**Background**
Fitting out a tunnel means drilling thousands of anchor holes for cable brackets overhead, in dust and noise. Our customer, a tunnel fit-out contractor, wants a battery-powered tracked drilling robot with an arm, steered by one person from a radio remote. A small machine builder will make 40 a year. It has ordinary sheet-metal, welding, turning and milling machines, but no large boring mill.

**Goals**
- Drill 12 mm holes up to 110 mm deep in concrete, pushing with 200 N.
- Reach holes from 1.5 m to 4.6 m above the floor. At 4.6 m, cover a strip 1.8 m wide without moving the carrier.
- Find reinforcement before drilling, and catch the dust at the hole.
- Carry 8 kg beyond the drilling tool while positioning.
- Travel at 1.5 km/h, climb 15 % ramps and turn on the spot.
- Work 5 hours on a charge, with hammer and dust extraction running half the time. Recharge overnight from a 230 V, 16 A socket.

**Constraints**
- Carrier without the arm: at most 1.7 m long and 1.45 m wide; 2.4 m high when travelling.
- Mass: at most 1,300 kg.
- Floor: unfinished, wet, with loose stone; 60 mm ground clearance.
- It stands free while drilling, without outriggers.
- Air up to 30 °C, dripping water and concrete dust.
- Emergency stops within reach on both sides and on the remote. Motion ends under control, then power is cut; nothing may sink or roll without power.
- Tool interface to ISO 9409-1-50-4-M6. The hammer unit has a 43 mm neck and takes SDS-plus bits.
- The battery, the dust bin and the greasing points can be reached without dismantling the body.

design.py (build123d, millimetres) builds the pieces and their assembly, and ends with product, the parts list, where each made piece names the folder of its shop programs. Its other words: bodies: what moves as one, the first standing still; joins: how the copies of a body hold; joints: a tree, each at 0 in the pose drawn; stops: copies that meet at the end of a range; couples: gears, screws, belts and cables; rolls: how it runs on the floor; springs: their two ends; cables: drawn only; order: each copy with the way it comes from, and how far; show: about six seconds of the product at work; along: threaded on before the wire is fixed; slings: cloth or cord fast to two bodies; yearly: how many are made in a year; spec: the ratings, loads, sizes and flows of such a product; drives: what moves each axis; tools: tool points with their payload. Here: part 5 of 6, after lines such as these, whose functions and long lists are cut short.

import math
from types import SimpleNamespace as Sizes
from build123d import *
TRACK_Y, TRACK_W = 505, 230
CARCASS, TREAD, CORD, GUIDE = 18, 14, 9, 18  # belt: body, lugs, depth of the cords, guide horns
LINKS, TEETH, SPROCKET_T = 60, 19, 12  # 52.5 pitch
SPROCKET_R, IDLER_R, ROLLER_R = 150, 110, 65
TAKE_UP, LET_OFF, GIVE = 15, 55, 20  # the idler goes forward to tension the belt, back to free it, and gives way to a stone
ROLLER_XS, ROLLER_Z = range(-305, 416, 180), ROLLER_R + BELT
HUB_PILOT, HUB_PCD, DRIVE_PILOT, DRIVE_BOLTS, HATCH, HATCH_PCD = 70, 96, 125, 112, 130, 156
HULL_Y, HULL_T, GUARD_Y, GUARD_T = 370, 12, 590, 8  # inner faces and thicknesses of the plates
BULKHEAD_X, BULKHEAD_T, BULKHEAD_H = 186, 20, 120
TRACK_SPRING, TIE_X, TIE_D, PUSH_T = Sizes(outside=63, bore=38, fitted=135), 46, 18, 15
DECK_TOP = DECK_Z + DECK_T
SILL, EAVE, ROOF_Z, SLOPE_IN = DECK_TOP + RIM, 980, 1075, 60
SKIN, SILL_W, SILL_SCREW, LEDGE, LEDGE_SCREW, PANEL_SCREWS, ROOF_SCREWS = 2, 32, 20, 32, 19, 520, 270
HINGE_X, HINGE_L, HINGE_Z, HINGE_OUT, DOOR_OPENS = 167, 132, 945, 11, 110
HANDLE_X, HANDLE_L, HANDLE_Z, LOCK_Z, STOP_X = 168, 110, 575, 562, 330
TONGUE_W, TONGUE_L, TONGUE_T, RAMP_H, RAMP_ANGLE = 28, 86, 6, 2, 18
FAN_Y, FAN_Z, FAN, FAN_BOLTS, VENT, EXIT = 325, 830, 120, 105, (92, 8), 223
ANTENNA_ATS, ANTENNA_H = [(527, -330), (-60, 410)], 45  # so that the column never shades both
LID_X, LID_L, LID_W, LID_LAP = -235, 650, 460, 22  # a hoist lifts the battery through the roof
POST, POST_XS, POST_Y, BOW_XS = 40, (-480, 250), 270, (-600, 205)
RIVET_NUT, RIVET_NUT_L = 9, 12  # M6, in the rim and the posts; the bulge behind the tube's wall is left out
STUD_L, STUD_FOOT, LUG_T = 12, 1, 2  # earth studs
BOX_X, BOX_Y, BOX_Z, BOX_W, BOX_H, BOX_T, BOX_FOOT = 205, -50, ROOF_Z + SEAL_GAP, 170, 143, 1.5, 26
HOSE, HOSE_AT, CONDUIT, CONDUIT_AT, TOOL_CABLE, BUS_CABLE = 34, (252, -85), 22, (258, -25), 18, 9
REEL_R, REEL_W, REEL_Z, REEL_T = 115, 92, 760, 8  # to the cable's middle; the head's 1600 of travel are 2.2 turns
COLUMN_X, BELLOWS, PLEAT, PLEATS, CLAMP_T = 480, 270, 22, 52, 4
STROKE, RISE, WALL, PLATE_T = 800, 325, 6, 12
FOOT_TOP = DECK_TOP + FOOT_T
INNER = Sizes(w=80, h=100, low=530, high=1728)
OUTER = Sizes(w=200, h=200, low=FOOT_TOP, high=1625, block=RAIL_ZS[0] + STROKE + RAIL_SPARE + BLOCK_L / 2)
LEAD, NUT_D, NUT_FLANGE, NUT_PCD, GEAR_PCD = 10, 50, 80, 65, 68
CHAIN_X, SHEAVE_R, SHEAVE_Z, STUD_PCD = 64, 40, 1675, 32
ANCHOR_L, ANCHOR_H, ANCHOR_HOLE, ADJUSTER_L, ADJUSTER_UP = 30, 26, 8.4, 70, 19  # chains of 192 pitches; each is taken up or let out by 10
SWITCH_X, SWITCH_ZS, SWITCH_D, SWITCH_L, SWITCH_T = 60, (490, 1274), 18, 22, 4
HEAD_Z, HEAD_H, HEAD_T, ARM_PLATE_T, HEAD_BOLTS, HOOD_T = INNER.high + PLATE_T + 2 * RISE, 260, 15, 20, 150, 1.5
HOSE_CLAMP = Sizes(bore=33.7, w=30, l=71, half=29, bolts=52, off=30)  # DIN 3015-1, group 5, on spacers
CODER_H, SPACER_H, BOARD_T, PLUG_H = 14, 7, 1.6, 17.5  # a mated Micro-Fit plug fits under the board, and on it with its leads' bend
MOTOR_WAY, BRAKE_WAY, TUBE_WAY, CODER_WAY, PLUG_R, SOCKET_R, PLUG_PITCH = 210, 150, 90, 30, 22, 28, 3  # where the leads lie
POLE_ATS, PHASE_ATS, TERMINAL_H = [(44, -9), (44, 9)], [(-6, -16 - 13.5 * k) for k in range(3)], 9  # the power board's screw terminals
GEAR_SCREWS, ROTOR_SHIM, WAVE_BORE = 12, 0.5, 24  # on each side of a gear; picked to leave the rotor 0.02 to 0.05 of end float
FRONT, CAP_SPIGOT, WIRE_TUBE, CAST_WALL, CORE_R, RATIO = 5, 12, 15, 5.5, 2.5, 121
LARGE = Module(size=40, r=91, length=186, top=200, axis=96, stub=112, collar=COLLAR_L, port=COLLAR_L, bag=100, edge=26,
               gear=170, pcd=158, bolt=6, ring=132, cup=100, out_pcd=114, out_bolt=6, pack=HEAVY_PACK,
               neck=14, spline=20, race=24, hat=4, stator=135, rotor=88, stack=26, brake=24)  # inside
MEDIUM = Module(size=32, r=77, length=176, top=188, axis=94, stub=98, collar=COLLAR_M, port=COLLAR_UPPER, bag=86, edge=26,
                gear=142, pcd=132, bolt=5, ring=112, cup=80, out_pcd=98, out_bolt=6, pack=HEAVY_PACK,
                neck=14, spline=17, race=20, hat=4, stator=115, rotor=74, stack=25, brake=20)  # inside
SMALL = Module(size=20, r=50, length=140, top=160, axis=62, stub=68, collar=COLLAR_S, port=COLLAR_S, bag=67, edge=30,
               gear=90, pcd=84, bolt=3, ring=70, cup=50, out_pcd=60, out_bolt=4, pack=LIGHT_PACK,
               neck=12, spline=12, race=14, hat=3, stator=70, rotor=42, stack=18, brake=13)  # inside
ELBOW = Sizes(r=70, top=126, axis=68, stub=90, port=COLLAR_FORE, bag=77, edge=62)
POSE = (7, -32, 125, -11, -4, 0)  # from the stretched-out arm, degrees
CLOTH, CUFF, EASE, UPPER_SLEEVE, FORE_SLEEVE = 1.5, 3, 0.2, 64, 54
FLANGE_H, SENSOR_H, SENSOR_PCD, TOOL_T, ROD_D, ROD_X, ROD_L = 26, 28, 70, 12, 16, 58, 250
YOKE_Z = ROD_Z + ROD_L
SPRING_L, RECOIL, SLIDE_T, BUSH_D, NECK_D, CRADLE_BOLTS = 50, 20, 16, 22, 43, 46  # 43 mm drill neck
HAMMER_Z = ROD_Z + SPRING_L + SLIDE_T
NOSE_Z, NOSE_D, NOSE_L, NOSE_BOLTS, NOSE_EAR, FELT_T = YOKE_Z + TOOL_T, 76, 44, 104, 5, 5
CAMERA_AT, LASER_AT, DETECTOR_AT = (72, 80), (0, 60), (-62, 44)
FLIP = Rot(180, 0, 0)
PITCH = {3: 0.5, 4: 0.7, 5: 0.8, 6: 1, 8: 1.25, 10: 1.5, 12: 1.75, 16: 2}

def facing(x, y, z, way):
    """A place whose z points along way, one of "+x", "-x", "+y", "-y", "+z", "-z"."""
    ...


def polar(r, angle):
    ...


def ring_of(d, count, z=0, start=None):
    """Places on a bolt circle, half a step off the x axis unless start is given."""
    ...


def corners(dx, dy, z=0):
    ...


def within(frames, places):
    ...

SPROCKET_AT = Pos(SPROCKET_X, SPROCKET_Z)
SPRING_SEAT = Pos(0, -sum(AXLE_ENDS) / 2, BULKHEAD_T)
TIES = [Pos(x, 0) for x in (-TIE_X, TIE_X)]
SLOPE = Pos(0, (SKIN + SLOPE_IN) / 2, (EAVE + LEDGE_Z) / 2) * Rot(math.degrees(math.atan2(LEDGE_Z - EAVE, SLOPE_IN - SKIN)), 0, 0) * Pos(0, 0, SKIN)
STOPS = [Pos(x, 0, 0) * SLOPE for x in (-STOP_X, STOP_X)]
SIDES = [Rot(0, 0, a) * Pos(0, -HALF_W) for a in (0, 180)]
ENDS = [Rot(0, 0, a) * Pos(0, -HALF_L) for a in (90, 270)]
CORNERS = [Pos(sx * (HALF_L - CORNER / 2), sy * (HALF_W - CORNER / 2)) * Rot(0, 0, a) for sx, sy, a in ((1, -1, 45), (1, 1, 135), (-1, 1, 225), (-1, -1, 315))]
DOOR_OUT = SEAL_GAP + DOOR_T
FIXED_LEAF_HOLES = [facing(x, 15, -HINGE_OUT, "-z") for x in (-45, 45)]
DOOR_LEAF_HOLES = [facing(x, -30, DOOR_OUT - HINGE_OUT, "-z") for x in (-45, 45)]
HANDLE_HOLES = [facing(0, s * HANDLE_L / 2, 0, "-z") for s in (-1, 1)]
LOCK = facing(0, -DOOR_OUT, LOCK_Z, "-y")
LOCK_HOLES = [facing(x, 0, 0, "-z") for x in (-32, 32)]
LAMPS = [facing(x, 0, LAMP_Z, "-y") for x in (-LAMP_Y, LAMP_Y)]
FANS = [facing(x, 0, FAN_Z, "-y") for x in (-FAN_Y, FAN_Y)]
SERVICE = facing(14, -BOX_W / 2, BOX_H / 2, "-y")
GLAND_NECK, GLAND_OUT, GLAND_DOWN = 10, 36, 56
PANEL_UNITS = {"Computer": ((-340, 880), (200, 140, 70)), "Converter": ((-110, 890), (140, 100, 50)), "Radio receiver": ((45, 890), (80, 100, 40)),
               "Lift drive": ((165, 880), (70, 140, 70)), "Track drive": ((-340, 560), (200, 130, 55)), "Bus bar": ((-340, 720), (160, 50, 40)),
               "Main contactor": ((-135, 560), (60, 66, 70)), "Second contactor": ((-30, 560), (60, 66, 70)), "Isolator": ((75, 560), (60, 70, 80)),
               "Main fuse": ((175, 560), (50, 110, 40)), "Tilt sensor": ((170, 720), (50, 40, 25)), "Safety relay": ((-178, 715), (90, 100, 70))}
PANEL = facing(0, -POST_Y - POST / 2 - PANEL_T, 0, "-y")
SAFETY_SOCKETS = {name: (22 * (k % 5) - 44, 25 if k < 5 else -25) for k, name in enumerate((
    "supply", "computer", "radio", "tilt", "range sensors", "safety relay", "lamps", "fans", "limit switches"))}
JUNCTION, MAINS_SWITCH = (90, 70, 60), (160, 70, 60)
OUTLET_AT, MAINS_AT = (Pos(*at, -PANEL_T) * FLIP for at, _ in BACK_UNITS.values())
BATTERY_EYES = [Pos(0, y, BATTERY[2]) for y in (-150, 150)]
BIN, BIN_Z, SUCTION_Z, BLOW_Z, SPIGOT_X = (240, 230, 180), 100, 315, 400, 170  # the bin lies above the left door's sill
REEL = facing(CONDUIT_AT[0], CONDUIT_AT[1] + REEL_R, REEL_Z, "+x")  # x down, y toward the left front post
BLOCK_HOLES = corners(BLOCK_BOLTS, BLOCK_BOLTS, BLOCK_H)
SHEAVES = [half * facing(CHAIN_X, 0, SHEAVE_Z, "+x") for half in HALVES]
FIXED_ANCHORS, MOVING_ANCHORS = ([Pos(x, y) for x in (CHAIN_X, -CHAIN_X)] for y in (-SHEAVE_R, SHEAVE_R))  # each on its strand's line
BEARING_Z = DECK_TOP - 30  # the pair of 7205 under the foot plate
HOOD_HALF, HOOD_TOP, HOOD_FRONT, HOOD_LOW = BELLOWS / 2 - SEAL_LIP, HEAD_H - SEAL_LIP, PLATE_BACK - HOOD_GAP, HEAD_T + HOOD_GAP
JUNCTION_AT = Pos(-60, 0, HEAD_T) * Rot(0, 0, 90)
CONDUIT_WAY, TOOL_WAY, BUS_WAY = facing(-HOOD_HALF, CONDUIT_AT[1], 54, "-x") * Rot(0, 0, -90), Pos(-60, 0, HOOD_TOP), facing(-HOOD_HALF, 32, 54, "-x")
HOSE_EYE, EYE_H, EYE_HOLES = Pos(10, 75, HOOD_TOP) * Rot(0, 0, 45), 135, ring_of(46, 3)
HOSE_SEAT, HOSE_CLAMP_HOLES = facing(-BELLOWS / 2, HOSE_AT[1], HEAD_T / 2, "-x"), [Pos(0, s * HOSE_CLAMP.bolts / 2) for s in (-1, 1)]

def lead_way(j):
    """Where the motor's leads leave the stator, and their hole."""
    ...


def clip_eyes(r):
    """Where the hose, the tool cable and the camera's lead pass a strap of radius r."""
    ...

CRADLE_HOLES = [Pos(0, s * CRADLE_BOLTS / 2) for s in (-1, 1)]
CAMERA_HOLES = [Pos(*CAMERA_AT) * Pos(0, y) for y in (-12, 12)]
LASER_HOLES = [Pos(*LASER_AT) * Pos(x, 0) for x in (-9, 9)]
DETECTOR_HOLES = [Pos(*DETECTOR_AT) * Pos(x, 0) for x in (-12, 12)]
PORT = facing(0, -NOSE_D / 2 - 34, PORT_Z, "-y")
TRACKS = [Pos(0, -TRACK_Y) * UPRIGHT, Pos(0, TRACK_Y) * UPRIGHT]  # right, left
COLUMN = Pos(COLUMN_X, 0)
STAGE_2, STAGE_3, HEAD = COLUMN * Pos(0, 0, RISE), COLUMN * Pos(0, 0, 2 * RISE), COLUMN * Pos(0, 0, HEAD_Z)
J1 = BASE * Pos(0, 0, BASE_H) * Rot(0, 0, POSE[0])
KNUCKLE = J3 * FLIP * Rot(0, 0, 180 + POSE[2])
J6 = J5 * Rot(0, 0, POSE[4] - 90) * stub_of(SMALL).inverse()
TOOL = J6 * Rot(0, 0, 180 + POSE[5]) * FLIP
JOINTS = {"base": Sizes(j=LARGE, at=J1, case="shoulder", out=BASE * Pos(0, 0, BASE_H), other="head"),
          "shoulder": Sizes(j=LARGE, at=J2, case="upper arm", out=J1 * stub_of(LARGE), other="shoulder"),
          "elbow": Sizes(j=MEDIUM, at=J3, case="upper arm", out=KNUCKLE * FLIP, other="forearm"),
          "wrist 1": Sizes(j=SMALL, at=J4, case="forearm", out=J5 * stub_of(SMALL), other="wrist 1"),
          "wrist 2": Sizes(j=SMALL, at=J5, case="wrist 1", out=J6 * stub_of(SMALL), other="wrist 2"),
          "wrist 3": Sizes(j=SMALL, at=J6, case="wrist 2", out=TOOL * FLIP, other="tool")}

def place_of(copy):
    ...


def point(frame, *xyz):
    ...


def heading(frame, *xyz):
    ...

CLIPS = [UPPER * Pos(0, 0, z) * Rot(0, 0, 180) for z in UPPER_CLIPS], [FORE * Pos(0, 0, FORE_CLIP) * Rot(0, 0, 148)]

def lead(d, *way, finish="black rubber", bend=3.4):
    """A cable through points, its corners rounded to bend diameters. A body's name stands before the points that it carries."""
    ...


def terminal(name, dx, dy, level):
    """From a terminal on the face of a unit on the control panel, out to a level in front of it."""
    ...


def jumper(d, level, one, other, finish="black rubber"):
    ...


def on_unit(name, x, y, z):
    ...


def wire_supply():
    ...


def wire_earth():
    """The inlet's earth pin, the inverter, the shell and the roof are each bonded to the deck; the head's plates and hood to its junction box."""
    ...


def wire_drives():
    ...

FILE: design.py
def wire_controls():
    socket, relay = lambda name: ("Safety board", *SAFETY_SOCKETS[name]), lambda dx, dy: ("Safety relay", dx, dy)
    for k, (one, other) in enumerate(((("Converter", -50, -30), ("Computer", 50, -30)), (("Converter", 0, -30), socket("supply")), (("Computer", -60, -30), ("Track drive", -60, -20)), (("Computer", 20, -50), ("Lift drive", 0, -20)),
                                      (("Computer", -20, -50), socket("computer")), (("Radio receiver", 0, -30), socket("radio")), (("Tilt sensor", 0, 0), socket("tilt")),
                                      (relay(35, 35), socket("safety relay")), (relay(20, 35), ("Radio receiver", 20, -30)), (relay(-30, -35), ("Track drive", 70, -20)), (relay(5, 35), ("Lift drive", 20, -20)),
                                      (relay(20, -35), ("Main contactor", 20, 0)), (relay(35, -35), ("Second contactor", -20, 0)))):
        jumper(5, 92 + 6 * k, one, other, "grey rubber")
    high, lane, switch = 1012, POST_Y + 150, PANEL * MAINS_AT
    for dx, unit in ((20, ("Computer", 80, -30)), (40, relay(-10, 35))):  # over the panel's upper edge to the mains switch
        end = point(switch, dx, -MAINS_SWITCH[1] / 2, 30)
        lead(5, *terminal(*unit, 110), point(PANEL, end[0], high - 10, 110), (*end[:2], high - 10), end, finish="grey rubber")
    behind = lambda at, depth, run: [point(at, 0, 0, -depth), point(at, 0, 0, -depth - run)]
    rise = lambda unit, level: [*terminal(*unit, level), (*terminal(*unit, level)[1][:2], high)]
    up = lambda name, level: rise(socket(name), level)
    stops, back = [behind(at, 42, 50) for at in within(SIDES, STOPS)], BOW_XS[0] + 15
    for dx, end in ((-40, stops[0]), (-20, stops[1])):  # the stop loop's two channels go round all four buttons
        lead(5, *rise(relay(dx, 20), 165), *end[::-1], finish="yellow rubber")
    for one, other, x in ((stops[0], stops[3], back), (stops[1], stops[2], STOP_X)):
        lead(5, *one, (x, 60 - lane, high), (x, lane - 60, high), *other[::-1], finish="yellow rubber")
    lead(5, *stops[2], (0, lane + 40, high), *stops[3][::-1], finish="yellow rubber")
    lead(5, *rise(relay(-40, 0), 120), (back - 20, 80 - lane, high), *behind(ENDS[1] * SLOPE, 42, 50)[::-1], finish="grey rubber")
    for k, (x, y) in enumerate(ANTENNA_ATS):  # coaxial leads; the left one crosses ahead of the battery's lid
        way = rise(("Radio receiver", 20 - 40 * k, 30), 70 + 10 * k)
        across = [(LID_X + LID_L / 2 + 40, at, high) for at in (way[-1][1], y)] if k else []
        lead(5, *way, *across, (x, y, high), (x, y, ROOF_Z - 14))
    lamps, fans, rangers = [behind(at, 45, 35) for at in within(ENDS[:1], LAMPS)], [behind(at, 40, 40) for at in within(ENDS[1:], FANS)], [behind(at, 42, 50) for at in within(CORNERS[2:], [SLOPE])]
    for name, level, (far, near), arch in (("lamps", 130, lamps[::-1], 0), ("fans", 140, fans, 90), ("range sensors", 150, rangers, 0)):
        lead(5, *up(name, level), (near[1][0], -lane, high), *near[::-1], finish="grey rubber")
        over = [Vector(end[1]) + (0, 0, arch) for end in (near, far) if arch]
        lead(5, *near, *over, *far[::-1], finish="grey rubber")
    for k, z in enumerate(SWITCH_ZS):
        x, y, way = COLUMN_X + SWITCH_X - 13, -OUTER.h / 2 - 3, 620 + 5 * k
        lead(4, (x, y, z), (x - 18, y, z), (x - 18, y, way), (x - 18, -lane - 40, way), *terminal(*socket("limit switches"), 167 + 5 * k)[::-1], finish="grey rubber")
    panel = Pos(BOX_X, BOX_Y, BOX_Z) * SERVICE
    lead(6, *terminal("Computer", -20, -20, 105), point(PANEL, PANEL_UNITS["Computer"][0][0] - 20, high - 12, 105), (BOX_X - 50, -lane + 120, high - 12), (BOX_X - 50, BOX_Y - 30, high - 12), point(panel, -64, -10, -55), point(panel, 0, 0, -40), point(panel, 0, 0, 0), finish="blue rubber")


def hang_chains():
    for fixed, moving in zip(FIXED_ANCHORS, MOVING_ANCHORS):
        top = [point(STAGE_2 * end, 0, 0, SHEAVE_Z + SHEAVE_R) for end in (fixed, moving)]
        lead(8, point(COLUMN * fixed, 0, 0, FOOT_TOP + ADJUSTER_UP + ANCHOR_H), "middle stage", *top, "head", point(STAGE_3 * moving, 0, 0, INNER.low + ANCHOR_H), finish="blackened steel", bend=SHEAVE_R / 8)


def dress_arm():
    """Between the deck box's gland and the head's clamp the suction hose is a 1:4 stretch hose, which follows the lift; beyond, it carries no pull.
    The column cable runs off its spring reel, through the roller guide, to a clamping gland on the hood, and its cores part in the junction box.
    The hose, the tool cable and the camera's network lead have their loops at the joints, which pay out as the arm unfolds."""
    run = lambda frame, at, *ends: [point(frame, *at, z) for z in ends]
    (hose_eye, cable_eye, bus_eye), (_, fore_eye, fore_bus_eye) = clip_eyes(UPPER_SLEEVE), clip_eyes(FORE_SLEEVE)
    port, nose = on_unit("Vacuum", SPIGOT_X, 0, SUCTION_Z), TOOL * Pos(0, 0, NOSE_Z) * PORT
    clamp = [point(HEAD * HOSE_SEAT, up, 0, HOSE_CLAMP.off + HOSE_CLAMP.half) for up in (-90, 300)]
    lead(HOSE, port, (342, port[1], port[2]), (342, 130, 510), (*HOSE_AT, 510), (*HOSE_AT, 1400), (282, -85, 1720), "middle stage", (250, -85, 2100), "head", *clamp,
         *(point(HEAD * HOSE_EYE, x, 0, EYE_H) for x in (-120, 110)), (570, 450, 2640), "shoulder", (645, 310, 2310), (735, 120, 2000), "upper arm", point(CLIPS[0][0], *hose_eye, -95), point(CLIPS[0][1], *hose_eye, 55),
         (1220, -290, 2130), (1430, -395, 2095), (1535, -205, 2095), "wrist 2", (1275, 200, 2205), "tool", (1235, 455, 2120), point(nose, 0, 0, 160), point(nose, 0, 0, 0), bend=5)
    inlet, bus, box = HEAD * CONDUIT_WAY, HEAD * BUS_WAY, -JUNCTION_AT.position.X + JUNCTION[1] / 2 - HOOD_HALF
    mouth = lambda out: point(inlet, 0, -GLAND_DOWN - out, GLAND_OUT)
    lead(CONDUIT, "cable reel", point(REEL, REEL_R, 15, 0), "chassis", point(REEL, REEL_R, -REEL_R, 0), (*CONDUIT_AT, BOX_Z + BOX_H + 80), "head", mouth(60), mouth(0), bend=REEL_R / CONDUIT)
    lead(CONDUIT, "head", point(inlet, 0, 0, 10), point(inlet, 0, 0, box))
    camera = lambda back: point(TOOL, CAMERA_AT[0], 150, NOSE_Z - back)
    lead(BUS_CABLE, "head", point(bus, 0, 0, box), point(bus, 0, 0, 100), (175, -20, 2520), (180, -25, 2630), (300, -35, 2775), (440, -25, 2800), (580, 70, 2760), (660, 140, 2630), "shoulder", (640, 135, 2320), (690, 70, 2105), (850, 30, 2180),
         "upper arm", point(CLIPS[0][0], *bus_eye, -45), point(CLIPS[0][1], *bus_eye, 75), (1265, -70, 2280), "forearm", (1070, 115, 2360), (1050, 30, 2515), (1150, -125, 2575), *run(CLIPS[1][0], fore_bus_eye, -115, 60),
         (1185, 190, 2595), "wrist 2", (960, 250, 2680), (890, 410, 2665), "tool", camera(150), camera(0), finish="light grey rubber", bend=8)
    way, motor = HEAD * TOOL_WAY, TOOL * facing(0, -114, HAMMER_Z + 48, "-y")
    lead(TOOL_CABLE, "head", point(way, 0, 0, HEAD_T + JUNCTION[2] - HEAD_H), point(way, 0, 0, 115), (570, 90, 2750), (640, 310, 2620), "shoulder", (610, 260, 2290), (675, 145, 2165), (870, 35, 2170), "upper arm", point(CLIPS[0][0], *cable_eye, -40), point(CLIPS[0][1], *cable_eye, 75),
         (1270, -80, 2255), "forearm", (1045, 145, 2355), (1030, 125, 2465), (1150, -50, 2540), *run(CLIPS[1][0], fore_eye, -110, 75), (1115, 155, 2555), "wrist 2", (1145, 90, 2230), "tool", (1205, 290, 2235), (1190, 400, 2150), point(motor, 0, 0, 130), "hammer", point(motor, 0, 0, 0), bend=4)
    for start, x, angle in (((CAMERA_AT[0], 130, NOSE_Z), 40, 60), ((LASER_AT[0], LASER_AT[1] + 12, NOSE_Z + 25), 0, 90), ((DETECTOR_AT[0], DETECTOR_AT[1] + 18, NOSE_Z + 25), -40, 120)):
        over = [(start[0], 105, start[2]), (start[0], 105, YOKE_Z - 25)] if start[2] > NOSE_Z else [(*start[:2], YOKE_Z - 25)]
        lead(5, "tool", *(point(TOOL, *at) for at in (start, *over, (x, 62, YOKE_Z - 80), (*polar(72, angle), FLANGE_H + 14), (*polar(43, angle), FLANGE_H + 14))))


def wire_arm():
    """48 V, 0 V and the CAN pair go from board to board, through the stubs and the hollow shafts. Up to the elbow each pole is one lead of 6 mm2
    under screw terminals, M5 for 48 V and M4 for 0 V. From its fused outlet on, each is four cores of 0.75 mm2, 1.7 thick, every one in a contact of its own."""
    def ways(joint, stub, shaft, bore):
        """From the board to the stub, and to the shaft's mouth."""
        at = joint.at
        return [joint.case, *(point(at, *p) for p in stub)], [joint.case, *(point(at, *p) for p in shaft), joint.other, point(at, *bore, -14 if joint.j.heavy else -8)]

    def gap(j):
        return (j.can / 2 + j.r - CAST_WALL - 1.5) / 2

    def screwed(joint, side):
        (x, y), top, bore = POLE_ATS[side > 0], joint.j.board_z + BOARD_T, (0.8, 2.3 * side)
        stub = [(x, y, top + TERMINAL_H), (gap(joint.j), y, top + TERMINAL_H), (gap(joint.j), 3 * side, joint.j.axis)]
        return ways(joint, stub, [(x, y, top + TERMINAL_H + 5), (*bore, top + PLUG_H + 7)], bore)

    def plugged(joint, column, row, bore):
        """A contact's column counts from the plug's middle; its row is 1 or -1, and 0 for the CAN pair, which takes both."""
        top, along, out, lane = joint.j.board_z + BOARD_T, PLUG_PITCH * column, PLUG_R + PLUG_PITCH * row / 2, gap(joint.j) - row
        over, y = top + PLUG_H + 6 - row, 0 if joint.j.heavy else along
        return ways(joint, [(out, y, top), (out, y, over), (lane, y, over), (lane, y, joint.j.axis)], [(along, out, top), (along, out, over + 2 * row), (*bore, over + 2 * row)], bore)

    def backward(way):
        bodies = [next(item for item in way[n::-1] if isinstance(item, str)) for n in range(len(way))]
        return [part for body, item in zip(bodies[::-1], way[::-1]) if item is not body for part in (body, item)]

    large, (elbow, *wrists) = [*JOINTS.values()][:3], [*JOINTS.values()][2:]
    for side, finish in ((-1, "red rubber"), (1, "black rubber"), (0, "green rubber")):
        (stub_1, shaft_1), (stub_2, shaft_2), (stub_3, _) = (screwed(joint, side) if side else plugged(joint, 2, 0, (-2.8, 0)) for joint in large)
        feed = ["head", point(HEAD * JUNCTION_AT, 6 * side, -JUNCTION[1] / 2, 40), point(HEAD * JUNCTION_AT, 6 * side, -90, 40), point(J1, 0, 5 * side, -110)]
        for way in (feed + backward(shaft_1), stub_1 + backward(shaft_2), stub_2 + backward(stub_3)):
            lead(4.6 if side else 2.6, *way, finish=finish)
    cores = [(1.7, column, row, polar(2.9, row * (112.5 - 45 * (column + 1))), "red rubber" if row > 0 else "black rubber") for row in (1, -1) for column in range(-2, 2)]
    for d, column, row, bore, finish in [*cores, (2.6, 2, 0, (0, 0), "green rubber")]:
        (_, shaft_3), (stub_4, shaft_4), (stub_5, shaft_5), (stub_6, shaft_6) = (plugged(joint, column, row, bore) for joint in (elbow, *wrists))
        knuckle = ["forearm", point(KNUCKLE, *bore, ELBOW.axis - bore[0])]
        for way in (shaft_3 + knuckle + backward(stub_4), shaft_4 + backward(stub_5), shaft_5 + backward(stub_6), shaft_6 + [point(J6, *bore, 4 - FLANGE_H)]):
            lead(d, *way, finish=finish)
    for joint in JOINTS.values():
        j, spot = joint.j, lambda r, angle, z: point(joint.at, *polar(r, angle), z)
        if j.heavy:  # three phase leads of 4 mm2, up through the board's notch to their terminals
            for k, terminal_at in enumerate(PHASE_ATS):
                way, level = Vector(lead_way(j)[0]) + Vector(polar(2.1, 120 + 120 * k)), j.board_z + BOARD_T + TERMINAL_H
                lead(3.6, joint.case, *(point(joint.at, way.X, way.Y, z) for z in (j.floor_z - 3, level)), point(joint.at, *terminal_at, level), finish="orange rubber")
        else:
            lead(4, joint.case, spot(j.stator / 2 - 6, MOTOR_WAY, j.floor_z - 3), spot(SOCKET_R, MOTOR_WAY, j.board_z), finish="orange rubber")
        lead(2, joint.case, spot(SOCKET_R, BRAKE_WAY, j.coder_z), spot(SOCKET_R, BRAKE_WAY, j.board_z))
        lead(2, joint.case, spot(SOCKET_R, CODER_WAY, j.coder_z + CODER_H - 5), spot(SOCKET_R, CODER_WAY, j.board_z), finish="grey rubber")


for step in (wire_supply, wire_earth, wire_drives, wire_controls, hang_chains, dress_arm, wire_arm):
    step()


# ---------------------------------------------------------------- the pieces
S235, S355, DC01, C45, ALLOY_STEEL, STAINLESS = "mild steel S235", "structural steel S355", "steel DC01", "steel C45", "alloy steel 42CrMo4", "stainless steel 304"
ALUMINIUM, HARD_ALUMINIUM, SHEET_ALUMINIUM, CAST_ALUMINIUM = "aluminium 6061-T6", "aluminium 7075-T6", "aluminium 5052-H32", "aluminium A356"
RED, BLACK, GRAPHITE, GREY, SLATE, ORANGE, WHITE = "#f2300f paint", "#1b1c1e paint", "#37383c paint", "#7c8388 paint", "#56647a paint", "#ff6a0a fabric", "#e6e4de plastic"
SILVER, STEEL, ZINC, OXIDE, RUBBER, PALE, PLASTIC = "aluminium", "steel", "zinc steel", "blackened steel", "black rubber", "#d9d6c8 rubber", "black plastic"
WHEEL_DRIVE = "planetary wheel drive 80:1 with 48 V 1.5 kW 2500 rpm brushless motor, encoder, spring brake and taper roller bearings"
LIFT_MOTOR = "servo motor 48 V 750 W with brake and absolute encoder, on a 10:1 hollow-shaft angle gearbox"
BALL_SCREW = "ball screw 32 x 10 with flanged nut, wipers and grease nipple, end machined"
GEAR_40, GEAR_32, GEAR_20 = (f"strain wave reducer size {size}, 120:1, hat type with crossed roller bearing" for size in (40, 32, 20))
MOTOR_40, MOTOR_32, MOTOR_20 = (f"frameless servo motor {size}, 48 V, {torque} N m at {amps} A" for size, torque, amps in (("135 x 26", 6.8, 40), ("115 x 25", 3.9, 34), ("70 x 18", 1.2, 10)))
BRAKE_40, BRAKE_32, BRAKE_20 = (f"hollow power-off disc brake {size} with sliding hub, 48 V, {torque} N m" for size, torque in ((90, 6), (90, 3.2), (68, 0.8)))
ENCODER, LARGE_ENCODER = (f"dual absolute magnetic ring encoder {size}, 19 bit" for size in (68, 90))
HINGE, DOOR_LOCK, WORK_LAMP = "torque hinge 132 with 110 degree stop, 10 N m", "quarter-turn cam lock with detent", "recessed LED work lamp 24 V 18 W"
BEARING_6204, BEARING_6206, BEARING_6805, BEARING_6702 = (f"deep groove ball bearing {size}-2RS, sealed on both sides" for size in (6204, 6206, 6805, 6702))
CABLE_REEL = "spring cable reel for 3 m of 22 mm cable, 80 N, with slip rings for 2 x 60 A, 230 V, earth, CAN and Ethernet"
EXTRACTOR = "dust extractor 230 V 1200 W, class M, with pull-out bin and ducted exhaust"
HAMMER = "geared motor 230 V 800 W with hammer mechanism, 2.5 J, SDS-plus, 43 mm neck"
DUST_BELLOWS = "polyurethane dust bellows 64 x 222, ten pleats on steel rings, with notched lip and bit guide"


def made(folder, material, finish, **more):
    return {"folder": folder, "material": material, "finish": finish, **more}


def bought(name, finish=None, grams=None, **more):
    return {key: value for key, value in {"bought": name, "finish": finish, "grams": grams, **more}.items() if value}


def tapped(places, d, depth, pitch=None):
    return [{"male": False, "d": d, "pitch": pitch or PITCH[d], "from": point(at, 0, 0, 0), "to": point(at, 0, 0, -depth)} for at in places]


def stud(d, start, end, pitch=None):
    return [{"male": True, "d": d, "pitch": pitch or PITCH[d], "from": [0, 0, start], "to": [0, 0, end]}]


def race_threads(j):
    return tapped([at * FLIP for at in ring_of(j.out_pcd, GEAR_SCREWS, j.race_z, 0)], j.out_bolt, j.race - 4)


PIECES = {
    "Hull side": made("hull_side", S355, BLACK),
    "Column bed": made("column_bed", S355, BLACK),
    "Track guard": made("track_guard", S355, BLACK),
    "Cross member": made("cross_member", S355, BLACK),
    "Tow bar": made("tow_bar", S355, BLACK),
    "Idler fork": made("idler_fork", S355, BLACK),
    "Idler runner": made("idler_runner", ALLOY_STEEL, OXIDE),
    "Spring plate": made("spring_plate", S355, BLACK, threads=tapped([Pos(0, 0, PUSH_T)], 16, PUSH_T)),
    "Spring guide": made("spring_guide", S355, BLACK),
    "Tie sleeve": made("tie_sleeve", STAINLESS, STEEL),
    "Track spring": bought("die spring ISO 10243, 63 x 38, free length 152, 458 N/mm", BLACK, 1700, material="spring steel"),
    "Tie washer": bought("large washer ISO 7093 M12", ZINC, 22),
    "Tie bolt": bought("ISO4017 M12x180"),
    "Belly": made("belly", S235, BLACK),
    "Battery tray": made("battery_tray", S235, BLACK),
    "Deck": made("deck", S235, BLACK),
    "Side rim": made("side_rim", S235, BLACK),
    "End rim": made("end_rim", S235, BLACK),
    "Corner rim": made("corner_rim", S235, BLACK),
    "Post": made("post", S235, BLACK),
    "Roof rail": made("roof_rail", S235, BLACK),
    "Roof bow": made("roof_bow", S235, BLACK),
    "Hub cover": made("hub_cover", S235, BLACK),
    "Front cover": made("front_cover", S235, BLACK),
    "Rear cover": made("rear_cover", S235, BLACK),
    "Bulkhead": made("bulkhead", S355, BLACK, threads=tapped(within([SPRING_SEAT], TIES), 12, BULKHEAD_T)),
    "Sprocket": made("sprocket", "wear steel 450 HB", BLACK),
    "Roller": made("roller", C45, BLACK),
    "Idler": made("idler", C45, BLACK),
    "Roller axle": made("roller_axle", ALLOY_STEEL, OXIDE),
    "Idler axle": made("idler_axle", ALLOY_STEEL, OXIDE),
    "Roller inner spacer": made("roller_inner_spacer", STAINLESS, STEEL),
    "Roller outer spacer": made("roller_outer_spacer", STAINLESS, STEEL),
    "Idler inner spacer": made("idler_inner_spacer", STAINLESS, STEEL),
    "Idler outer spacer": made("idler_outer_spacer", STAINLESS, STEEL),
    "Wheel bearing outer": bought(BEARING_6204, STEEL, 70),
    "Wheel bearing inner": bought(BEARING_6204, STEEL, 36),
    "Idler bearing outer": bought(BEARING_6206, STEEL, 130),
    "Idler bearing inner": bought(BEARING_6206, STEEL, 70),
    "Roller seal": bought("rotary shaft seal 25 x 47 x 7 with dust lip, NBR", RUBBER, 14, material="rubber NBR"),
    "Idler seal": bought("rotary shaft seal 35 x 62 x 7 with dust lip, NBR", RUBBER, 24, material="rubber NBR"),
    "Axle shim": bought("shim washer 13 x 25 x 2, from a set of 1 to 3", ZINC, 5.6),

    "Track belt": bought("rubber track 230 x 52.5 x 60 with steel cords", "#1d1d1d rubber", 32000, material="rubber"),
    "Wheel drive": bought(WHEEL_DRIVE, BLACK, 23000),
    "Wheel drive hub": bought(WHEEL_DRIVE, OXIDE, 4000, threads=tapped(ring_of(HUB_PCD, 6, TRACK_Y - HULL_Y - SPROCKET_T / 2), 10, 22)),
    "Drive bolt": bought("ISO4762 M10x30"),
    "Sprocket bolt": bought("ISO4762 M10x30"),
    "Hub cover screw": bought("ISO7380 M6x10", OXIDE),
    "Jack screw": bought("ROD M16x150"),
    "Jack nut": bought("ISO4035 M16"),
    "Idler washer": bought("ISO7089 M12", OXIDE),
    "Idler bolt": bought("ISO4017 M12x260", OXIDE),
    "Idler nut": bought("ISO4032 M12"),
    "Stay washer": bought("large washer ISO 7093 M12", ZINC, 22),
    "Axle bolt": bought("ISO4017 M12x230"),
    "Right fender": made("right_fender", S235, GRAPHITE),
    "Left fender": made("left_fender", S235, GRAPHITE),
    "Fender nut": bought("CLINCH M6"),
    "Fender screw": bought("ISO4762 M6x16"),
    "Cover screw": bought("ISO7380 M5x12", OXIDE),
    "Tow eye": bought("eye bolt DIN 580 M12", ZINC, 180, threads=stud(12, 0, -20)),
    "Foot plate": made("foot_plate", S355, GREY),
    "Outer stage": made("outer_stage", S355, GREY),
    "Middle stage": made("middle_stage", S355, GREY),
    "Inner stage": made("inner_stage", S355, GREY),
    "Nut plate": made("nut_plate", S355, GREY),
    "Anchor plate": made("anchor_plate", S355, GREY),
    "Top flange": made("top_flange", S355, GREY),
    "Rail": bought("profile rail EGR25R x 1160", STEEL, 3100),
    "Rail block": bought("ball guide block EGH25CA, light preload, with lifetime oil cartridge", STEEL, 410, threads=tapped(BLOCK_HOLES, 6, 9)),
    "Block carrier": made("block_carrier", C45, OXIDE),
    "Rail screw": bought("ISO4762 M6x14"),
    "Block screw": bought("ISO7380 M6x20"),
    "Flange screw": bought("ISO7380 M6x12"),
    "Ball screw": bought(BALL_SCREW, STEEL, 6100, threads=stud(25, BEARING_Z, BEARING_Z - 14, 1.5)),
    "Ball nut": bought(BALL_SCREW, STEEL, 900),
    "Ball nut screw": bought("ISO4762 M8x25"),
    "Thrust housing": made("thrust_housing", C45, OXIDE),
    "Thrust bearing outer": bought("angular contact ball bearing 7205 B, paired", STEEL, 80),
    "Thrust bearing inner": bought("angular contact ball bearing 7205 B, paired", STEEL, 50),
    "Thrust screw": bought("ISO4762 M8x25"),
    "Thrust cover screw": bought("ISO7380 M5x16"),
    "Lock nut": bought("precision lock nut M25x1.5", OXIDE, 35, threads=tapped([Pos(0, 0, 8)], 25, 8, 1.5)),
    "Key": bought("parallel key DIN 6885 B 6x6x32", STEEL, 9),
    "Lift motor": bought(LIFT_MOTOR, GRAPHITE, 8200),
    "Lift motor shaft": bought(LIFT_MOTOR, STEEL, 300),
    "Lift motor screw": bought("ISO4762 M6x20"),
    "Sheave": made("sheave", C45, OXIDE),
    "Sheave stud": made("sheave_stud", ALLOY_STEEL, OXIDE),
    "Stud screw": bought("ISO7380 M5x10"),
    "Sheave bearing outer": bought("BEARING 6001"),
    "Sheave bearing inner": bought("BEARING 6001"),
    "Chain anchor": bought("straight leaf chain anchor AL422, M8 x 30, class 8.8", ZINC, 38, threads=stud(8, 0, -ANCHOR_L)),
    "Chain adjuster": bought("straight leaf chain anchor AL422, M8 x 70, class 8.8", ZINC, 52, threads=stud(8, 0, -ADJUSTER_L)),
    "Chain sensor": bought("ring load cell 8.4 x 24 x 10, 20 kN, with cable amplifier 24 V", STEEL, 30),
    "Keeper nut": bought("ISO7040 M8"),
    "Anchor lock nut": bought("ISO4035 M8"),
    "Anchor nut": bought("ISO4032 M8"),
    "Lift buffer": bought("rubber buffer 30 x 40, M8", RUBBER, 50, threads=stud(8, 0, -12)),
    "Top buffer": bought("rubber buffer 25 x 10, M6", RUBBER, 14, threads=stud(6, 0, -9)),
    "Limit switch": bought("flanged inductive proximity sensor 18 mm, 24 V, 8 mm range", "yellow plastic", 30),
    "Switch screw": bought("ISO7380 M4x10"),
    "Foot bolt": bought("ISO4017 M16x45"),
    "Bellows": bought("pleated square bellows 270, coated fabric on stiffeners", "#242322 rubber", 4200, material="fabric"),
    "Bellows clamp": made("bellows_clamp", S235, BLACK),
    "Clamp screw": bought("ISO4762 M5x20"),
    "Head plate": made("head_plate", ALUMINIUM, SILVER),
    "Arm plate": made("arm_plate", ALUMINIUM, SILVER),
    "Gusset": made("gusset", ALUMINIUM, SILVER),
    "Hood": made("hood", SHEET_ALUMINIUM, SLATE),
    "Hood side": made("hood_side", SHEET_ALUMINIUM, SLATE),
    "Head screw": bought("ISO10642 M6x30"),
    "Head bolt": bought("ISO4762 M10x25"),
    "Junction box": bought("junction box IP65 for the column cable, with sealed plugs and an earth terminal", GREY, 450),
    "Hood seal": bought("push-on edge seal with bulb for 1.5 mm sheet, EPDM, bonded into a ring", RUBBER, 110, material="rubber EPDM"),
    "Hood stud": bought("STUD M6x12"),
    "Earth screw": bought("ISO4762 M6x10"),
    "Breather": bought("membrane breather vent M12x1.5, IP68", PLASTIC, 5, threads=stud(12, 0, -8, 1.5)),
    "Hose clamp": bought("half of a ribbed pipe clamp DIN 3015-1, 33.7, PP", PLASTIC, 36),
    "Clamp spacer": bought("spacer sleeve 6.6 x 12 x 30", OXIDE, 19),
    "Hose clamp screw": bought("ISO4762 M6x100", OXIDE),
    "Hose eye": bought("hose guide eye 38 on a flanged stalk, black aluminium", BLACK, 160, threads=tapped([hole * FLIP for hole in EYE_HOLES], 5, 8)),
    "Side panel": made("side_panel", DC01, RED),
    "Front panel": made("front_panel", DC01, RED),
    "Rear panel": made("rear_panel", DC01, RED),
    "Front corner": made("front_corner", DC01, RED),
    "Rear corner": made("rear_corner", DC01, RED),
    "Rear hatch": made("rear_hatch", DC01, RED),
    "Battery lid": made("battery_lid", DC01, RED),
    "Roof gasket": made("roof_gasket", "foam", RUBBER),
    "Lid gasket": made("lid_gasket", "foam", RUBBER),
    "Hatch gasket": made("hatch_gasket", "foam", RUBBER),
    "Box gasket": made("box_gasket", "foam", RUBBER),
    "Lid screw": bought("ISO7380 M5x12"),
    "Exit filter": bought("louvred exit filter 250, IP54, snap-in", "#7c8388 plastic", 420),
    "Fan louvre": bought("rain louvre for 120 mm fan", "#7c8388 plastic", 50),
    "Exhaust port": bought("hooded air outlet M40 with hose spigot", PLASTIC, 60, threads=stud(40, 0, -40, 1.5)),
    "Roof": made("roof", DC01, RED),
    "Door": made("door", SHEET_ALUMINIUM, RED),
    "Lamp nut": bought("CLINCH M4"),
    "Door gasket": made("door_gasket", "foam", RUBBER),
    "Lock tongue": made("lock_tongue", STAINLESS, STEEL),
    "Tongue washer": bought("large washer ISO 7093 M5", ZINC, 1.2),
    "Lamp bezel": made("lamp_bezel", STAINLESS, SILVER),
    "Deck box": made("deck_box", DC01, GREY),
    "Deck box end": made("deck_box_end", DC01, GREY),
    "Control panel": made("control_panel", S235, ZINC),
    "Sheet nut": bought("CLINCH M5"),
    "Sill screw": bought("ISO7380 M6x10"),
    "Roof screw": bought("ISO7380 M5x8"),
    "Door screw": bought("ISO7380 M5x8"),
    "Lamp screw": bought("ISO7380 M4x10"),
    "Hinge leaf": bought(HINGE, SILVER, 170, threads=tapped(FIXED_LEAF_HOLES, 5, 8)),
    "Door leaf": bought(HINGE, SILVER, 170, threads=tapped(DOOR_LEAF_HOLES, 5, 6)),
    "Handle": bought("bow handle 110", SILVER, 60, threads=tapped(HANDLE_HOLES, 5, 10)),
    "Lock case": bought(DOOR_LOCK, SILVER, 220, threads=tapped(LOCK_HOLES, 5, 7)),
    "Lock spindle": bought(DOOR_LOCK, GRAPHITE, 50, threads=tapped([facing(0, 0, -DOOR_OUT - SKIN - TONGUE_T, "-z")], 5, 10)),
    "Stop button": bought("emergency stop button 22 mm, two NC contacts", "#b3121a plastic", 70, threads=stud(22, 0, -42, 1.5)),
    "Reset button": bought("push button 22 mm, one NO contact", "#1f56b0 plastic", 40, threads=stud(22, 0, -42, 1.5)),
    "Range sensor": bought("ultrasonic range sensor M22, 24 V", PLASTIC, 60, threads=stud(22, 0, -42, 1.5)),
    "Antenna": bought("stub antenna 2.4 GHz, IP67, M22 bulkhead with sealing washer and coaxial lead", "#b9b4a6 plastic", 45, threads=stud(22, 0, -14, 1.5)),
    "Button nut": bought("ring nut M22x1.5", PLASTIC, 4, threads=tapped([Pos(0, 0, 6)], 22, 6, 1.5)),
    "Charge socket": bought("mains inlet 230 V 16 A with cap", "#8d8a7e paint", 140, threads=stud(40, 0, -40, 1.5)),
    "Socket nut": bought("ring nut M40x1.5", ZINC, 30, threads=tapped([Pos(0, 0, 6)], 40, 6, 1.5)),
    "Lamp": bought(WORK_LAMP, BLACK, 700),
    "Lamp lens": bought(WORK_LAMP, "#cdd3d6 plastic", 60),
    "Fan": bought("filter fan 120 mm, 24 V 6 W", PLASTIC, 260, threads=tapped(corners(FAN_BOLTS, FAN_BOLTS), 4, 12)),
    "Service panel": bought("service socket panel, network and pendant", WHITE, 220, threads=tapped([facing(0, y, 0, "-z") for y in (-45, 45)], 5, 8)),
    "Deck grommet": bought("grommet 56 x 46 for 6 mm plate", RUBBER, 22, material="rubber"),
    "Edge strip": bought("edge strip for 5 mm plate", RUBBER, 30, material="rubber"),
    "Hose gland": bought("clamping hose gland M40 for 34 mm hose, IP66", PLASTIC, 35, threads=stud(40, 0, -12, 1.5)),
    "Cable guide": bought("four-roller cable guide with wiper for 22 mm cable, M40", PLASTIC, 120, threads=stud(40, 0, -12, 1.5)),
    "Conduit gland": bought("right-angle cable gland M32, IP68, with strain relief clamp", OXIDE, 260, threads=stud(32, 0, -GLAND_NECK, 1.5)),
    "Cable gland": bought("cable gland M32, IP68", PLASTIC, 28, threads=stud(32, 0, -GLAND_NECK, 1.5)),
    "Bus gland": bought("cable gland M32 with reducing seal, IP68", PLASTIC, 30, threads=stud(32, 0, -GLAND_NECK, 1.5)),
    "Gland nut": bought("ring nut M32x1.5", ZINC, 18, threads=tapped([Pos(0, 0, 5)], 32, 5, 1.5)),
    "Reel bracket": bought(CABLE_REEL, GREY, 5500),
    "Reel drum": bought(CABLE_REEL, GREY, 6500),
    "Reel screw": bought("ISO4762 M6x16"),
    "Battery": bought("LiFePO4 pack 51.2 V 280 Ah with management board, protection, thermistors and insulated plug-in poles", "#2f4a6b paint", 125000, threads=tapped(BATTERY_EYES, 12, 24)),
    "Battery eye": bought("eye bolt DIN 580 M12", ZINC, 180, threads=stud(12, 0, -20)),
    "Battery bolt": bought("ISO4762 M8x16"),
    "Tray nut": bought("hexagon weld nut DIN 929 M8", STEEL, 6, material=S235, threads=tapped([Pos(0, 0, 6.5)], 8, 6.5)),
    "Rivet nut": bought("knurled flush rivet nut M6", ZINC, 3, threads=tapped([Pos(0, 0, RIVET_NUT_L)], 6, RIVET_NUT_L)),
    "Earth stud": bought("earthing weld stud M6x12 with 14 mm flange", "copper", 3.6, material=S235, threads=stud(6, STUD_FOOT, STUD_L)),
    "Earth lug": bought("ring terminal M6 with toothed washer", "brass", 1.3),
    "Earth nut": bought("ISO4032 M6"),
    "Foot screw": bought("ISO4762 M6x10"),
    "Panel screw": bought("ISO4762 M6x14"),
    "Ear screw": bought("ISO4762 M5x8"),
    "Inverter": bought("inverter 48 V to 230 V, 5 kW, with 30 mA residual current breaker", "#2a62a8 paint", 24000),
    "Charger": bought("battery charger 230 V to 58 V, 50 A, with mains fuse", GREY, 5500),
    "Mains switch": bought("two-channel 230 V 16 A switching unit with CAN, soft start, current sensing and a safe enable input", GREY, 650),
    "Vacuum": bought(EXTRACTOR, GREY, 14500),
    "Dust bin": bought(EXTRACTOR, PLASTIC, 1500),
    "Computer": bought("industrial computer 24 V 60 W with network switch and motion master", GRAPHITE, 2600),
    "Converter": bought("DC converter 48 V to 24 V, 15 A", SILVER, 900),
    "Radio receiver": bought("safety radio receiver 24 V, 2.4 GHz, with two antenna sockets", "yellow plastic", 350),
    "Lift drive": bought("servo drive 48 V 50 A peak with safe torque off, brake output and two analogue inputs", GRAPHITE, 800),
    "Track drive": bought("two-channel motor drive 48 V 2 x 100 A peak with safe stop input and brake outputs", SILVER, 2200),
    "Bus bar": bought("two-pole fused bus bar 250 A", PLASTIC, 600),
    "Main contactor": bought("DC contactor 250 A, 24 V coil, with mirror contact and precharge", PLASTIC, 450),
    "Second contactor": bought("DC contactor 250 A, 24 V coil, with mirror contact", PLASTIC, 430),
    "Isolator": bought("battery isolator 300 A", "#b3121a plastic", 380),
    "Main fuse": bought("three-way fuse holder with 200 A, 63 A and 10 A fuses", PLASTIC, 250),
    "Tilt sensor": bought("two-axis tilt sensor 24 V, CAN", PLASTIC, 90),
    "Safety relay": bought("safety relay 24 V, PL e: two channels with cross-short detection, monitored reset, contactor feedback, force-guided instant and delayed contacts", "yellow plastic", 420),
    "Safety board": made("safety_board", "FR4", "green"),
    "Standoff": bought("STANDOFF M3x12"),
    "Board screw": bought("ISO4762 M3x6"),
    "Arm base": made("arm_base", ALUMINIUM, SILVER),
    "Adapter": made("adapter", ALUMINIUM, SILVER),
    "Upper tube": made("upper_tube", ALUMINIUM, SILVER),
    "Fore tube": made("fore_tube", ALUMINIUM, SILVER),
    "Tool flange": made("tool_flange", ALUMINIUM, SILVER),
    "Elbow": made("elbow", CAST_ALUMINIUM, SILVER),
    "Base screw": bought("ISO4762 M10x30"),
    "Collar screw M6": bought("ISO10642 M6x16"),
    "Collar screw M5": bought("ISO10642 M5x12"),
    "Collar screw M4": bought("ISO10642 M4x10"),
    "Housing 40": made("housing_40", CAST_ALUMINIUM, SILVER),
    "Output flange 40": made("output_flange_40", HARD_ALUMINIUM, SILVER),
    "Shield 40": made("shield_40", ALUMINIUM, SILVER),
    "Motor can 40": made("motor_can_40", ALUMINIUM, SILVER),
    "Cap 40": made("cap_40", ALUMINIUM, SILVER),
    "Rotor shaft 40": made("rotor_shaft_40", ALLOY_STEEL, STEEL),
    "Wire tube 40": made("wire_tube_40", STAINLESS, STEEL),
    "Flexspline 40": bought(GEAR_40, STEEL, 300),
    "Outer race 40": bought(GEAR_40, STEEL, 1700),
    "Inner race 40": bought(GEAR_40, STEEL, 1200, threads=race_threads(LARGE)),
    "Circular spline 40": bought(GEAR_40, STEEL, 1100),
    "Wave generator 40": bought(GEAR_40, STEEL, 560),
    "Stator 40": bought(MOTOR_40, "copper", 1350),
    "Rotor 40": bought(MOTOR_40, OXIDE, 450),
    "Brake 40": bought(BRAKE_40, OXIDE, 880, threads=tapped(ring_of(LARGE.pack.pcd, 3, LARGE.brake), 3, 8)),
    "Brake hub 40": bought(BRAKE_40, STEEL, 13),
    "Brake disc 40": bought(BRAKE_40, GRAPHITE, 45),
    "Seal 40": bought("rotary shaft seal 140 x 172 x 6, NBR", RUBBER, 60, material="rubber NBR"),
    "O-ring 40": bought("ORING 172x1.5"),
    "Gear screw 40": bought("ISO4762 M6x45"),
    "Output screw 40": bought("ISO4762 M6x45"),
    "Boot 40 left": made("boot_40_left", "fabric", ORANGE),
    "Boot 40 right": made("boot_40_right", "fabric", ORANGE),
    "Housing 32": made("housing_32", CAST_ALUMINIUM, SILVER),
    "Output flange 32": made("output_flange_32", HARD_ALUMINIUM, SILVER),
    "Shield 32": made("shield_32", ALUMINIUM, SILVER),
    "Motor can 32": made("motor_can_32", ALUMINIUM, SILVER),
    "Cap 32": made("cap_32", ALUMINIUM, SILVER),
    "Rotor shaft 32": made("rotor_shaft_32", ALLOY_STEEL, STEEL),
    "Wire tube 32": made("wire_tube_32", STAINLESS, STEEL),
    "Flexspline 32": bought(GEAR_32, STEEL, 173),
    "Outer race 32": bought(GEAR_32, STEEL, 980),
    "Inner race 32": bought(GEAR_32, STEEL, 700, threads=race_threads(MEDIUM)),
    "Circular spline 32": bought(GEAR_32, STEEL, 620),
    "Wave generator 32": bought(GEAR_32, STEEL, 310),
    "Stator 32": bought(MOTOR_32, "copper", 950),
    "Rotor 32": bought(MOTOR_32, OXIDE, 300),
    "Brake 32": bought(BRAKE_32, OXIDE, 740, threads=tapped(ring_of(MEDIUM.pack.pcd, 3, MEDIUM.brake), 3, 8)),
    "Brake hub 32": bought(BRAKE_32, STEEL, 13),
    "Brake disc 32": bought(BRAKE_32, GRAPHITE, 45),
    "Seal 32": bought("rotary shaft seal 126 x 144 x 6, NBR", RUBBER, 40, material="rubber NBR"),
    "O-ring 32": bought("ORING 144x1.5"),
    "Gear screw 32": bought("ISO4762 M5x40"),
    "Output screw 32": bought("ISO4762 M6x40"),
    "Boot 32 left": made("boot_32_left", "fabric", ORANGE),
    "Boot 32 right": made("boot_32_right", "fabric", ORANGE),
    "Housing 20": made("housing_20", CAST_ALUMINIUM, SILVER),
    "Output flange 20": made("output_flange_20", HARD_ALUMINIUM, SILVER),
    "Shield 20": made("shield_20", ALUMINIUM, SILVER),
    "Motor can 20": made("motor_can_20", ALUMINIUM, SILVER),
    "Cap 20": made("cap_20", ALUMINIUM, SILVER),
    "Rotor shaft 20": made("rotor_shaft_20", ALLOY_STEEL, STEEL),
    "Wire tube 20": made("wire_tube_20", STAINLESS, STEEL),
    "Flexspline 20": bought(GEAR_20, STEEL, 50),
    "Outer race 20": bought(GEAR_20, STEEL, 260),
    "Inner race 20": bought(GEAR_20, STEEL, 180, threads=race_threads(SMALL)),
    "Circular spline 20": bought(GEAR_20, STEEL, 160),
    "Wave generator 20": bought(GEAR_20, STEEL, 90),
    "Stator 20": bought(MOTOR_20, "copper", 250),
    "Rotor 20": bought(MOTOR_20, OXIDE, 75),
    "Brake 20": bought(BRAKE_20, OXIDE, 260, threads=tapped(ring_of(SMALL.pack.pcd, 3, SMALL.brake), 3, 8)),
    "Brake hub 20": bought(BRAKE_20, STEEL, 13),
    "Brake disc 20": bought(BRAKE_20, GRAPHITE, 22),
    "Seal 20": bought("rotary shaft seal 80 x 92 x 6, NBR", RUBBER, 16, material="rubber NBR"),
    "O-ring 20": bought("ORING 90x1.5"),
    "Gear screw 20": bought("ISO4762 M3x30"),
    "Output screw 20": bought("ISO4762 M4x30"),
    "Boot 20 left": made("boot_20_left", "fabric", ORANGE),
    "Boot 20 right": made("boot_20_right", "fabric", ORANGE),
    "Rotor bearing outer": bought(BEARING_6805, STEEL, 14),
    "Rotor bearing inner": bought(BEARING_6805, STEEL, 8),
    "Rotor shim": bought("bearing shim 32 x 37 x 0.5", STEEL, 1),
    "Tube seal": bought("rotary shaft seal 15 x 21 x 3, NBR", RUBBER, 1, material="rubber NBR"),
    "Tube bearing outer": bought(BEARING_6702, STEEL, 2),
    "Tube bearing inner": bought(BEARING_6702, STEEL, 1.4),
    "Brake screw": bought("ISO4762 M3x12"),
    "Encoder": bought(ENCODER, SILVER, 70),
    "Rotor ring": bought(ENCODER, STEEL, 10),
    "Output ring": bought(ENCODER, STEEL, 14),
    "Large encoder": bought(LARGE_ENCODER, SILVER, 130),
    "Large rotor ring": bought(LARGE_ENCODER, STEEL, 10),
    "Large output ring": bought(LARGE_ENCODER, STEEL, 14),
    "Spacer": bought("nylon spacer 3.2 x 6 x 7", WHITE, 0.2),
    "Short spacer": bought("nylon spacer 3.2 x 6 x 4", WHITE, 0.1),
    "Gap filler": bought("two-part thermal gap filler, 3.5 W/m K, insulating, dispensed", "#7fa6c9 rubber", 22, material="silicone"),
    "Heat pad": bought("soft thermal pad 124 x 134 x 2, 3 W/m K, self-adhesive", "#7fa6c9 rubber", 11, material="silicone"),
    "Tube bush": bought("flanged nylon cable bush 13 x 11.4", WHITE, 0.8),
    "Strain relief": bought("slit strain relief grommet 15 x 9.6 for 1.6 mm board, with tie neck", RUBBER, 1.2, material="TPE"),
    "Cable tie": bought("cable tie 2.5", WHITE, 0.2),
    "Stack screw": bought("ISO4762 M3x30"),
    "Cap screw": bought("ISO10642 M3x8"),
    "Driver board": made("driver_board", "FR4", "green"),
    "Power board": made("power_board", "FR4", "green"),
    "Elbow boot left": made("elbow_boot_left", "fabric", ORANGE),
    "Elbow boot right": made("elbow_boot_right", "fabric", ORANGE),
    "Base cuff": made("base_cuff", "fabric", ORANGE),
    "Upper sleeve": made("upper_sleeve", "fabric", ORANGE),
    "Fore sleeve": made("fore_sleeve", "fabric", ORANGE),
    "Upper clip": bought("rubber strap with hose and cable eyes, 128", PALE, 70, material="rubber EPDM"),
    "Fore clip": bought("rubber strap with cable eyes, 108", PALE, 50, material="rubber EPDM"),
    "Cable bush": bought("nylon cable bush 16 x 13", WHITE, 0.5),
    "Dowel": bought("ISO2338 6x14"),
    "Diamond pin": bought("hardened diamond locating pin 6 x 14, straight press shank", "steel", 2.5),
    "Force sensor": bought("six-axis force sensor 500 N with sensor hub and 24 V converter, ISO 9409-1-50-4-M6", SILVER, 420, threads=tapped(ring_of(SENSOR_PCD, 4, SENSOR_H, 0), 6, 12)),
    "Sensor screw": bought("ISO4762 M6x20"),
    "Tool plate": made("tool_plate", ALUMINIUM, SILVER),
    "Cradle": made("cradle", ALUMINIUM, SILVER),
    "Neck clamp": made("neck_clamp", ALUMINIUM, SILVER),
    "Yoke": made("yoke", ALUMINIUM, SILVER),
    "Guide rod": made("guide_rod", "hardened shaft steel", STEEL),
    "Rod screw": bought("ISO4762 M8x20"),
    "Cradle screw": bought("ISO4762 M6x25"),
    "Pinch screw": bought("ISO4762 M6x35"),
    "Yoke screw": bought("ISO4762 M4x16"),
    "Recoil spring": made("recoil_spring", "spring steel", OXIDE),
    "Recoil buffer": bought("rubber buffer 24 x 30, M6", RUBBER, 22, threads=stud(6, 0, -9)),
    "Bush": bought("sintered bronze bush 16 x 22 x 10", "bronze", 12),
    "Rod wiper": bought("rod wiper 16 x 22 x 3, NBR", RUBBER, 1.2, material="rubber NBR"),
    "Hammer": bought(HAMMER, WHITE, 2700, threads=tapped([at * FLIP for at in CRADLE_HOLES], 6, 12)),
    "Chuck": bought(HAMMER, PLASTIC, 350),
    "Bit": bought("SDS-plus hammer bit 12 x 260, carbide tip", STEEL, 170),
    "Suction nose": made("suction_nose", "PA12", WHITE),
    "Nose felt": bought("felt ring 40 x 52 x 5", "#b9b4a6 fabric", 2, material="felt"),
    "Thumb screw": bought("knurled thumb screw DIN 464 M5x16", STEEL, 16, threads=stud(5, 0, -16)),
    "Shroud": bought(DUST_BELLOWS, PALE, 120, material="TPU"),
    "Shroud ring": bought(DUST_BELLOWS, STEEL, 4, material="stainless steel 304"),
    "Shroud lip": bought(DUST_BELLOWS, WHITE, 14, material="PA6"),
    "Shroud clamp": bought("worm drive hose clamp DIN 3017, 50 to 70, 9 wide", OXIDE, 22),
    "Hose cuff": bought("rubber end cuff for 34 mm suction hose, 30 mm socket", RUBBER, 18, material="rubber EPDM"),
    "Cuff clamp": bought("worm drive hose clamp DIN 3017, 25 to 40, 9 wide", OXIDE, 16),
    "Camera": bought("stereo 3D camera 24 V with its own processor, CAN and Ethernet", WHITE, 380, threads=tapped([at * FLIP for at in CAMERA_HOLES], 4, 10)),
    "Laser": bought("cross-line laser 24 V", PLASTIC, 70, threads=tapped([at * FLIP for at in LASER_HOLES], 4, 10)),
    "Rebar detector": bought("rebar detector 24 V", GRAPHITE, 180, threads=tapped([at * FLIP for at in DETECTOR_HOLES], 4, 10)),
    "Top stop": made("top_stop", C45, OXIDE),
    "Thrust cover": made("thrust_cover", C45, OXIDE),
    "Heat bridge": made("heat_bridge", ALUMINIUM, SILVER),
    "Service corner": made("service_corner", DC01, RED),
    "Service hatch": made("service_hatch", DC01, RED),
    "Service gasket": made("service_gasket", "foam", RUBBER),
}

# ---------------------------------------------------------------- motion
ROLL = 1700e3 / 3600 / (SPROCKET_R + CORD) * 180 / math.pi  # the sprocket's degrees a second at 1.7 km/h
AXES, COUPLES, DRIVES = [], [], []


def axis(name, kind, on, moves, frame, way=(0, 0, 1), **more):
    AXES.append({"name": name, "type": kind, "on": on, "moves": moves, "at": point(frame, 0, 0, 0), "axis": heading(frame, *way), **more})


for side, name in enumerate(("right", "left")):
    sprocket, belt, flank = f"Sprocket-{side + 1}", f"Track belt-{side + 1}", SIDES[side]
    axis(name + " track", "hinge", "chassis", name + " sprocket", TRACKS[side] * SPROCKET_AT, (0, 0, -1))
    DRIVES.append({"joint": name + " track", "by": [f"Wheel drive-{side + 1}", f"Wheel drive hub-{side + 1}"], "rated": 390, "peak": 900, "speed": round(ROLL), "brake": True})
    axis(name + " tensioner", "slide", "chassis", name + " tensioner", place_of(f"Spring plate-{side + 1}"), range=[-GIVE, 0])
    wheels = [(name + " idler", f"Idler-{side + 1}"), *((f"{name} roller {k + 1}", f"Roller-{side * len(ROLLER_XS) + k + 1}") for k in range(len(ROLLER_XS)))]
    for body, wheel in wheels:
        axis(body, "hinge", name + " tensioner" if "idler" in body else "chassis", body, Pos(place_of(wheel).position), (0, 1, 0))
        COUPLES.append({"follows": body, "drive": name + " track", "between": [wheel, sprocket], "belt": belt})
    axis(name + " door", "hinge", "chassis", name + " door", flank * Pos(0, -HINGE_OUT, HINGE_Z), (-1, 0, 0), range=[0, DOOR_OPENS], after={name + " lock": 90}, holds_by=[f"Hinge leaf-{2 * side + 1}", f"Door leaf-{2 * side + 1}"])
    axis(name + " lock", "hinge", name + " door", name + " door lock", flank * LOCK, range=[0, 90], holds_by=[f"Lock case-{side + 1}", f"Lock spindle-{side + 1}"])

# The screw lifts the middle stage; the chains over its sheaves lift the head by as much again.
axis("lift", "slide", "chassis", "middle stage", STAGE_2, range=[-RISE, STROKE - RISE])
axis("mast", "slide", "middle stage", "head", STAGE_3, range=[-RISE, STROKE - RISE])
axis("ball screw", "hinge", "chassis", "ball screw", COLUMN * Pos(0, 0, DECK_TOP))
COUPLES += [{"follows": "mast", "drive": "lift", "ratio": 1, "cable": True},
            {"follows": "ball screw", "drive": "lift", "ratio": -360 / LEAD, "between": ["Ball screw-1", "Ball nut-1"], "unit": True}]
DRIVES.append({"joint": "lift", "by": ["Lift motor-1", "Lift motor shaft-1"], "rated": 9000, "peak": 12000, "speed": 50, "brake": True})
axis("cable reel", "hinge", "chassis", "cable reel", REEL)
COUPLES.append({"follows": "cable reel", "drive": "mast", "ratio": -2 * math.degrees(1 / REEL_R), "cable": True})
for k, at in enumerate(SHEAVES):
    axis(f"sheave {k + 1}", "hinge", "middle stage", f"sheave {k + 1}", STAGE_2 * at)

# Each arm joint: parent link, child link, sense along the housing's z, and half its range.
# Within these ranges the controller keeps the arm off the column and itself, and the hose from winding up
LINKS_OF = [("head", "shoulder", 1, 180), ("shoulder", "upper arm", -1, 175), ("upper arm", "forearm", -1, 160), ("forearm", "wrist 1", 1, 180), ("wrist 1", "wrist 2", 1, 180), ("wrist 2", "tool", 1, 180)]
# Rated: the motor through its gear at 70%, and no more than the gear's permitted average (586, 281 and 64 N m). Peak: the gear's repeated peak.
# Stretched level and drilling upward at 200 N, the arm asks 551 N m of base and shoulder and 253 of the elbow; holding its rated load, 392 and 169.
# The brakes hold 726, 387 and 97 N m: more than rated, less than peak.
RATINGS = {40: (570, 802, 120), 32: (281, 459, 180), 20: (55, 113, 180)}  # N m rated and peak, degrees a second
for (name, joint), (parent, child, sense, swing), angle in zip(JOINTS.items(), LINKS_OF, POSE):
    rated, peak, speed = RATINGS[joint.j.size]
    axis(name, "hinge", parent, child, joint.at, (0, 0, sense), range=[-swing - angle, swing - angle])
    axis(name + " rotor", "hinge", joint.case, name + " rotor", joint.at * Pos(0, 0, joint.j.floor_z), (0, 0, sense))
    COUPLES.append({"follows": name + " rotor", "drive": name, "ratio": RATIO if joint.case == parent else -RATIO, "between": [joint.wave, joint.spline if joint.case == parent else joint.flex], "unit": True})
    DRIVES.append({"joint": name, "by": [joint.stator, joint.rotor], "rated": rated, "peak": peak, "speed": speed, "brake": True})
axis("recoil", "slide", "tool", "hammer", TOOL * Pos(0, 0, HAMMER_Z), range=[-RECOIL, 0])
axis("spindle", "hinge", "hammer", "spindle", TOOL * Pos(0, 0, YOKE_Z))
